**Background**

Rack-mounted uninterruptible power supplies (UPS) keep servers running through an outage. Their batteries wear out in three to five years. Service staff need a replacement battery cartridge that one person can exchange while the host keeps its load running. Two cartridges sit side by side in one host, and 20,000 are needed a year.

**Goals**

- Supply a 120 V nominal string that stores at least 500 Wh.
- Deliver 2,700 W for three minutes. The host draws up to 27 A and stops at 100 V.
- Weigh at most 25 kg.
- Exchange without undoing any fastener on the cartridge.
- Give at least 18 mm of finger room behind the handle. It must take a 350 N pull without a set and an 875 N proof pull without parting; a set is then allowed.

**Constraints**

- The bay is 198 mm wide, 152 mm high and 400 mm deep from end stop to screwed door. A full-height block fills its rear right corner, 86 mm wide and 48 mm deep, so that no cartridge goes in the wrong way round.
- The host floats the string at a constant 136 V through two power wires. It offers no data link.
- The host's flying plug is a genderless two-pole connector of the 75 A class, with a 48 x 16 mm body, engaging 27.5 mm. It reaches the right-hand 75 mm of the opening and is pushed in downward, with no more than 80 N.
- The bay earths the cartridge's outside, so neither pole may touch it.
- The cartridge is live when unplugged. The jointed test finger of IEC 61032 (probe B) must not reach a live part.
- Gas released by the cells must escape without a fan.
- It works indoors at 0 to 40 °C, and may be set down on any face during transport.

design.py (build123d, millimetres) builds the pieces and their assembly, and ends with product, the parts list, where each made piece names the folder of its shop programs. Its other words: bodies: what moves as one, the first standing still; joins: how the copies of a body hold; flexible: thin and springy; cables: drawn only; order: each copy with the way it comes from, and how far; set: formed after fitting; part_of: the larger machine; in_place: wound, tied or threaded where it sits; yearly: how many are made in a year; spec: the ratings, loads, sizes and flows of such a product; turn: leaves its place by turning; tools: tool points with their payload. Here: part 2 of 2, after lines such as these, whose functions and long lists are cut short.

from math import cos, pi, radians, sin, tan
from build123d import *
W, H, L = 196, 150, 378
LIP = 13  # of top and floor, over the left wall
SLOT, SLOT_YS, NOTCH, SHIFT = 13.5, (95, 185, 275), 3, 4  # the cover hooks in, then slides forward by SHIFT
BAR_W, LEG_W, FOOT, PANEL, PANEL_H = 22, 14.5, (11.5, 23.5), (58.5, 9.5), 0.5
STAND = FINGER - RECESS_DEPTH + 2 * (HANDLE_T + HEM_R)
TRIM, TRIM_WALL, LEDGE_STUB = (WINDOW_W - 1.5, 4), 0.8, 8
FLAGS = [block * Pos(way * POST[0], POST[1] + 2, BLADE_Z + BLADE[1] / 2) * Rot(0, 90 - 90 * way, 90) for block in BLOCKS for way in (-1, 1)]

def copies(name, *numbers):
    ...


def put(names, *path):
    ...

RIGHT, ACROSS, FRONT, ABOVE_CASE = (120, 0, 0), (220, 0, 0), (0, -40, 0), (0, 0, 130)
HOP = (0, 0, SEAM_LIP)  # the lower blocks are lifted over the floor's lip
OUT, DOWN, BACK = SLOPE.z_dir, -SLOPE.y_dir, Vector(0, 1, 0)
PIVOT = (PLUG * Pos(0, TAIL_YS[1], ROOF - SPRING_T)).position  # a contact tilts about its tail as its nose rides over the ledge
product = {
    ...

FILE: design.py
    "spec": {"volts": 120, "watts": 2700, "grams": 22270, "size": [W, L + STAND + PANEL_H, H], "celsius": [0, 40],
             "amps": {"Contact-1": 30, "Contact-2": 30}, "live": {"Contact-1": 120, "Contact-2": 120, "Contact spring-1": 120, "Contact spring-2": 120},
             "swap": {"pull": [0, -1, 0], "grip": "Handle-1", "tools": True},  # it has no catch: the host's screwed door keeps it in, and takes a screwdriver
             # 875 N is a proof load of four times the weight: the handle must hold, and may take a set.
             "loads": [{"on": "Handle-1", "newtons": 875, "way": [0, -1, 0]}, {"on": "Connector housing-1", "newtons": 80, "way": list(DOWN)}]},

    "order": [  # contacts and receptacles come crimped on their wires
        put(["Floor-1"]), put(copies("Weld nut", 1, 3), (-10, 0, 0), (0, 0, 20)),
        {"group": "top", "steps": [put(["Top-1"]), put(copies("Weld nut", 2, 4), (-10, 0, 0), (0, 0, -20))]},
        put(["Left wall-1"], (0, 0, 30)), put(["@top"], (0, 0, 30)),
        put(["Floor liner-1"], (0, 0, LIP + 2), (0, -L - 20, 0)), put(["Lead liner-1"], (0, 0, LIP + 2), RIGHT),
        put(copies("Thin pad", 1, 2, 3), ACROSS), put(["Thin pad-4"], (0, -80, 0), ACROSS),
        put(copies("Thick pad", 1, 2, 3), (0, 0, -20), ACROSS), put(["Thick pad-4"], (0, -40, -20), ACROSS),
        put(["Battery-5"], (0, -50, 0), HOP, ACROSS), put(["Battery-4"], (0, -50, 0), ACROSS),
        put(["Battery-8"], (0, 40, 0), HOP, ACROSS), put(["Battery-1"], (0, 40, 0), ACROSS),
        put(["Battery-6"], HOP, ACROSS), put(["Battery-7"], HOP, ACROSS), put(["Battery-3"], ACROSS), put(["Battery-2"], ACROSS),
        {"group": "front", "steps": [put(["Front plate-1"]), put(["Handle-1"], FRONT), put(copies("Handle rivet", 1, 2, 3, 4), FRONT), put(["Front pad-1"], (0, 20, 0))]},
        put(["@front"], FRONT), put(copies("Plate rivet", *range(1, 7)), FRONT),  # its pad closes up the rows
        put(copies("Receptacle", *range(1, 17)), (0, 10, 0), (120, 30, 0)), put(copies("Terminal rail", 1, 2), RIGHT),
        {"group": "pocket", "steps": [put(["Pocket-1"]), put(["Pocket cheek-1"], (-30, 0, 0)), put(copies("Edge trim", 1, 2), DOWN * TRIM[1], (0, 30, 0))]},
        put(["@pocket"], RIGHT), put(copies("Side screw", 1, 2), (20, 0, 0)),
        # The pocket goes on unwired. The contacts are then passed out through its windows, and clicked into the housing in front of it.
        {"group": "connector", "steps": [put(["Connector housing-1"]), put(copies("Contact spring", 1, 2), DOWN * 60),
                                         {**put(copies("Contact", 1, 2), DOWN * 60), "turn": {"at": PIVOT, "axis": [1, 0, 0], "angle": 2}}]},
        put(["@connector"], (0, -60, 0)), put(copies("Connector screw", 1, 2), OUT * -30),
        put(["Fuse-1"], RIGHT), {"put": ["Fuse tie-1"], "in_place": "tied"},
        {"group": "cover", "steps": [put(["Cover tray-1"]), put(copies("Block bracket", 1, 2), ABOVE_CASE), put(["Side cover-1"], RIGHT),
                                     put(copies("Thin pad", 5, 6), (-90, 0, 0)), put(copies("Thick pad", 5, 6, 7, 8), (-90, 0, 0)), put(copies("Battery", 9, 10), (-90, 0, 0)),
                                     *[put([f"Receptacle-{n + 1}"], Plane(FLAGS[n]).x_dir * 10, (0, 0, 12), (-90, 0, 0)) for n in range(16, 20)],
                                     {"put": copies("Lead tie", 1, 2), "in_place": "tied"}]},
        put(["@cover"], (0, SHIFT, 0), RIGHT), put(copies("Side screw", 3, 4), (20, 0, 0)),  # its two wires are pushed on and tied as it stands beside the shell
    ],
}
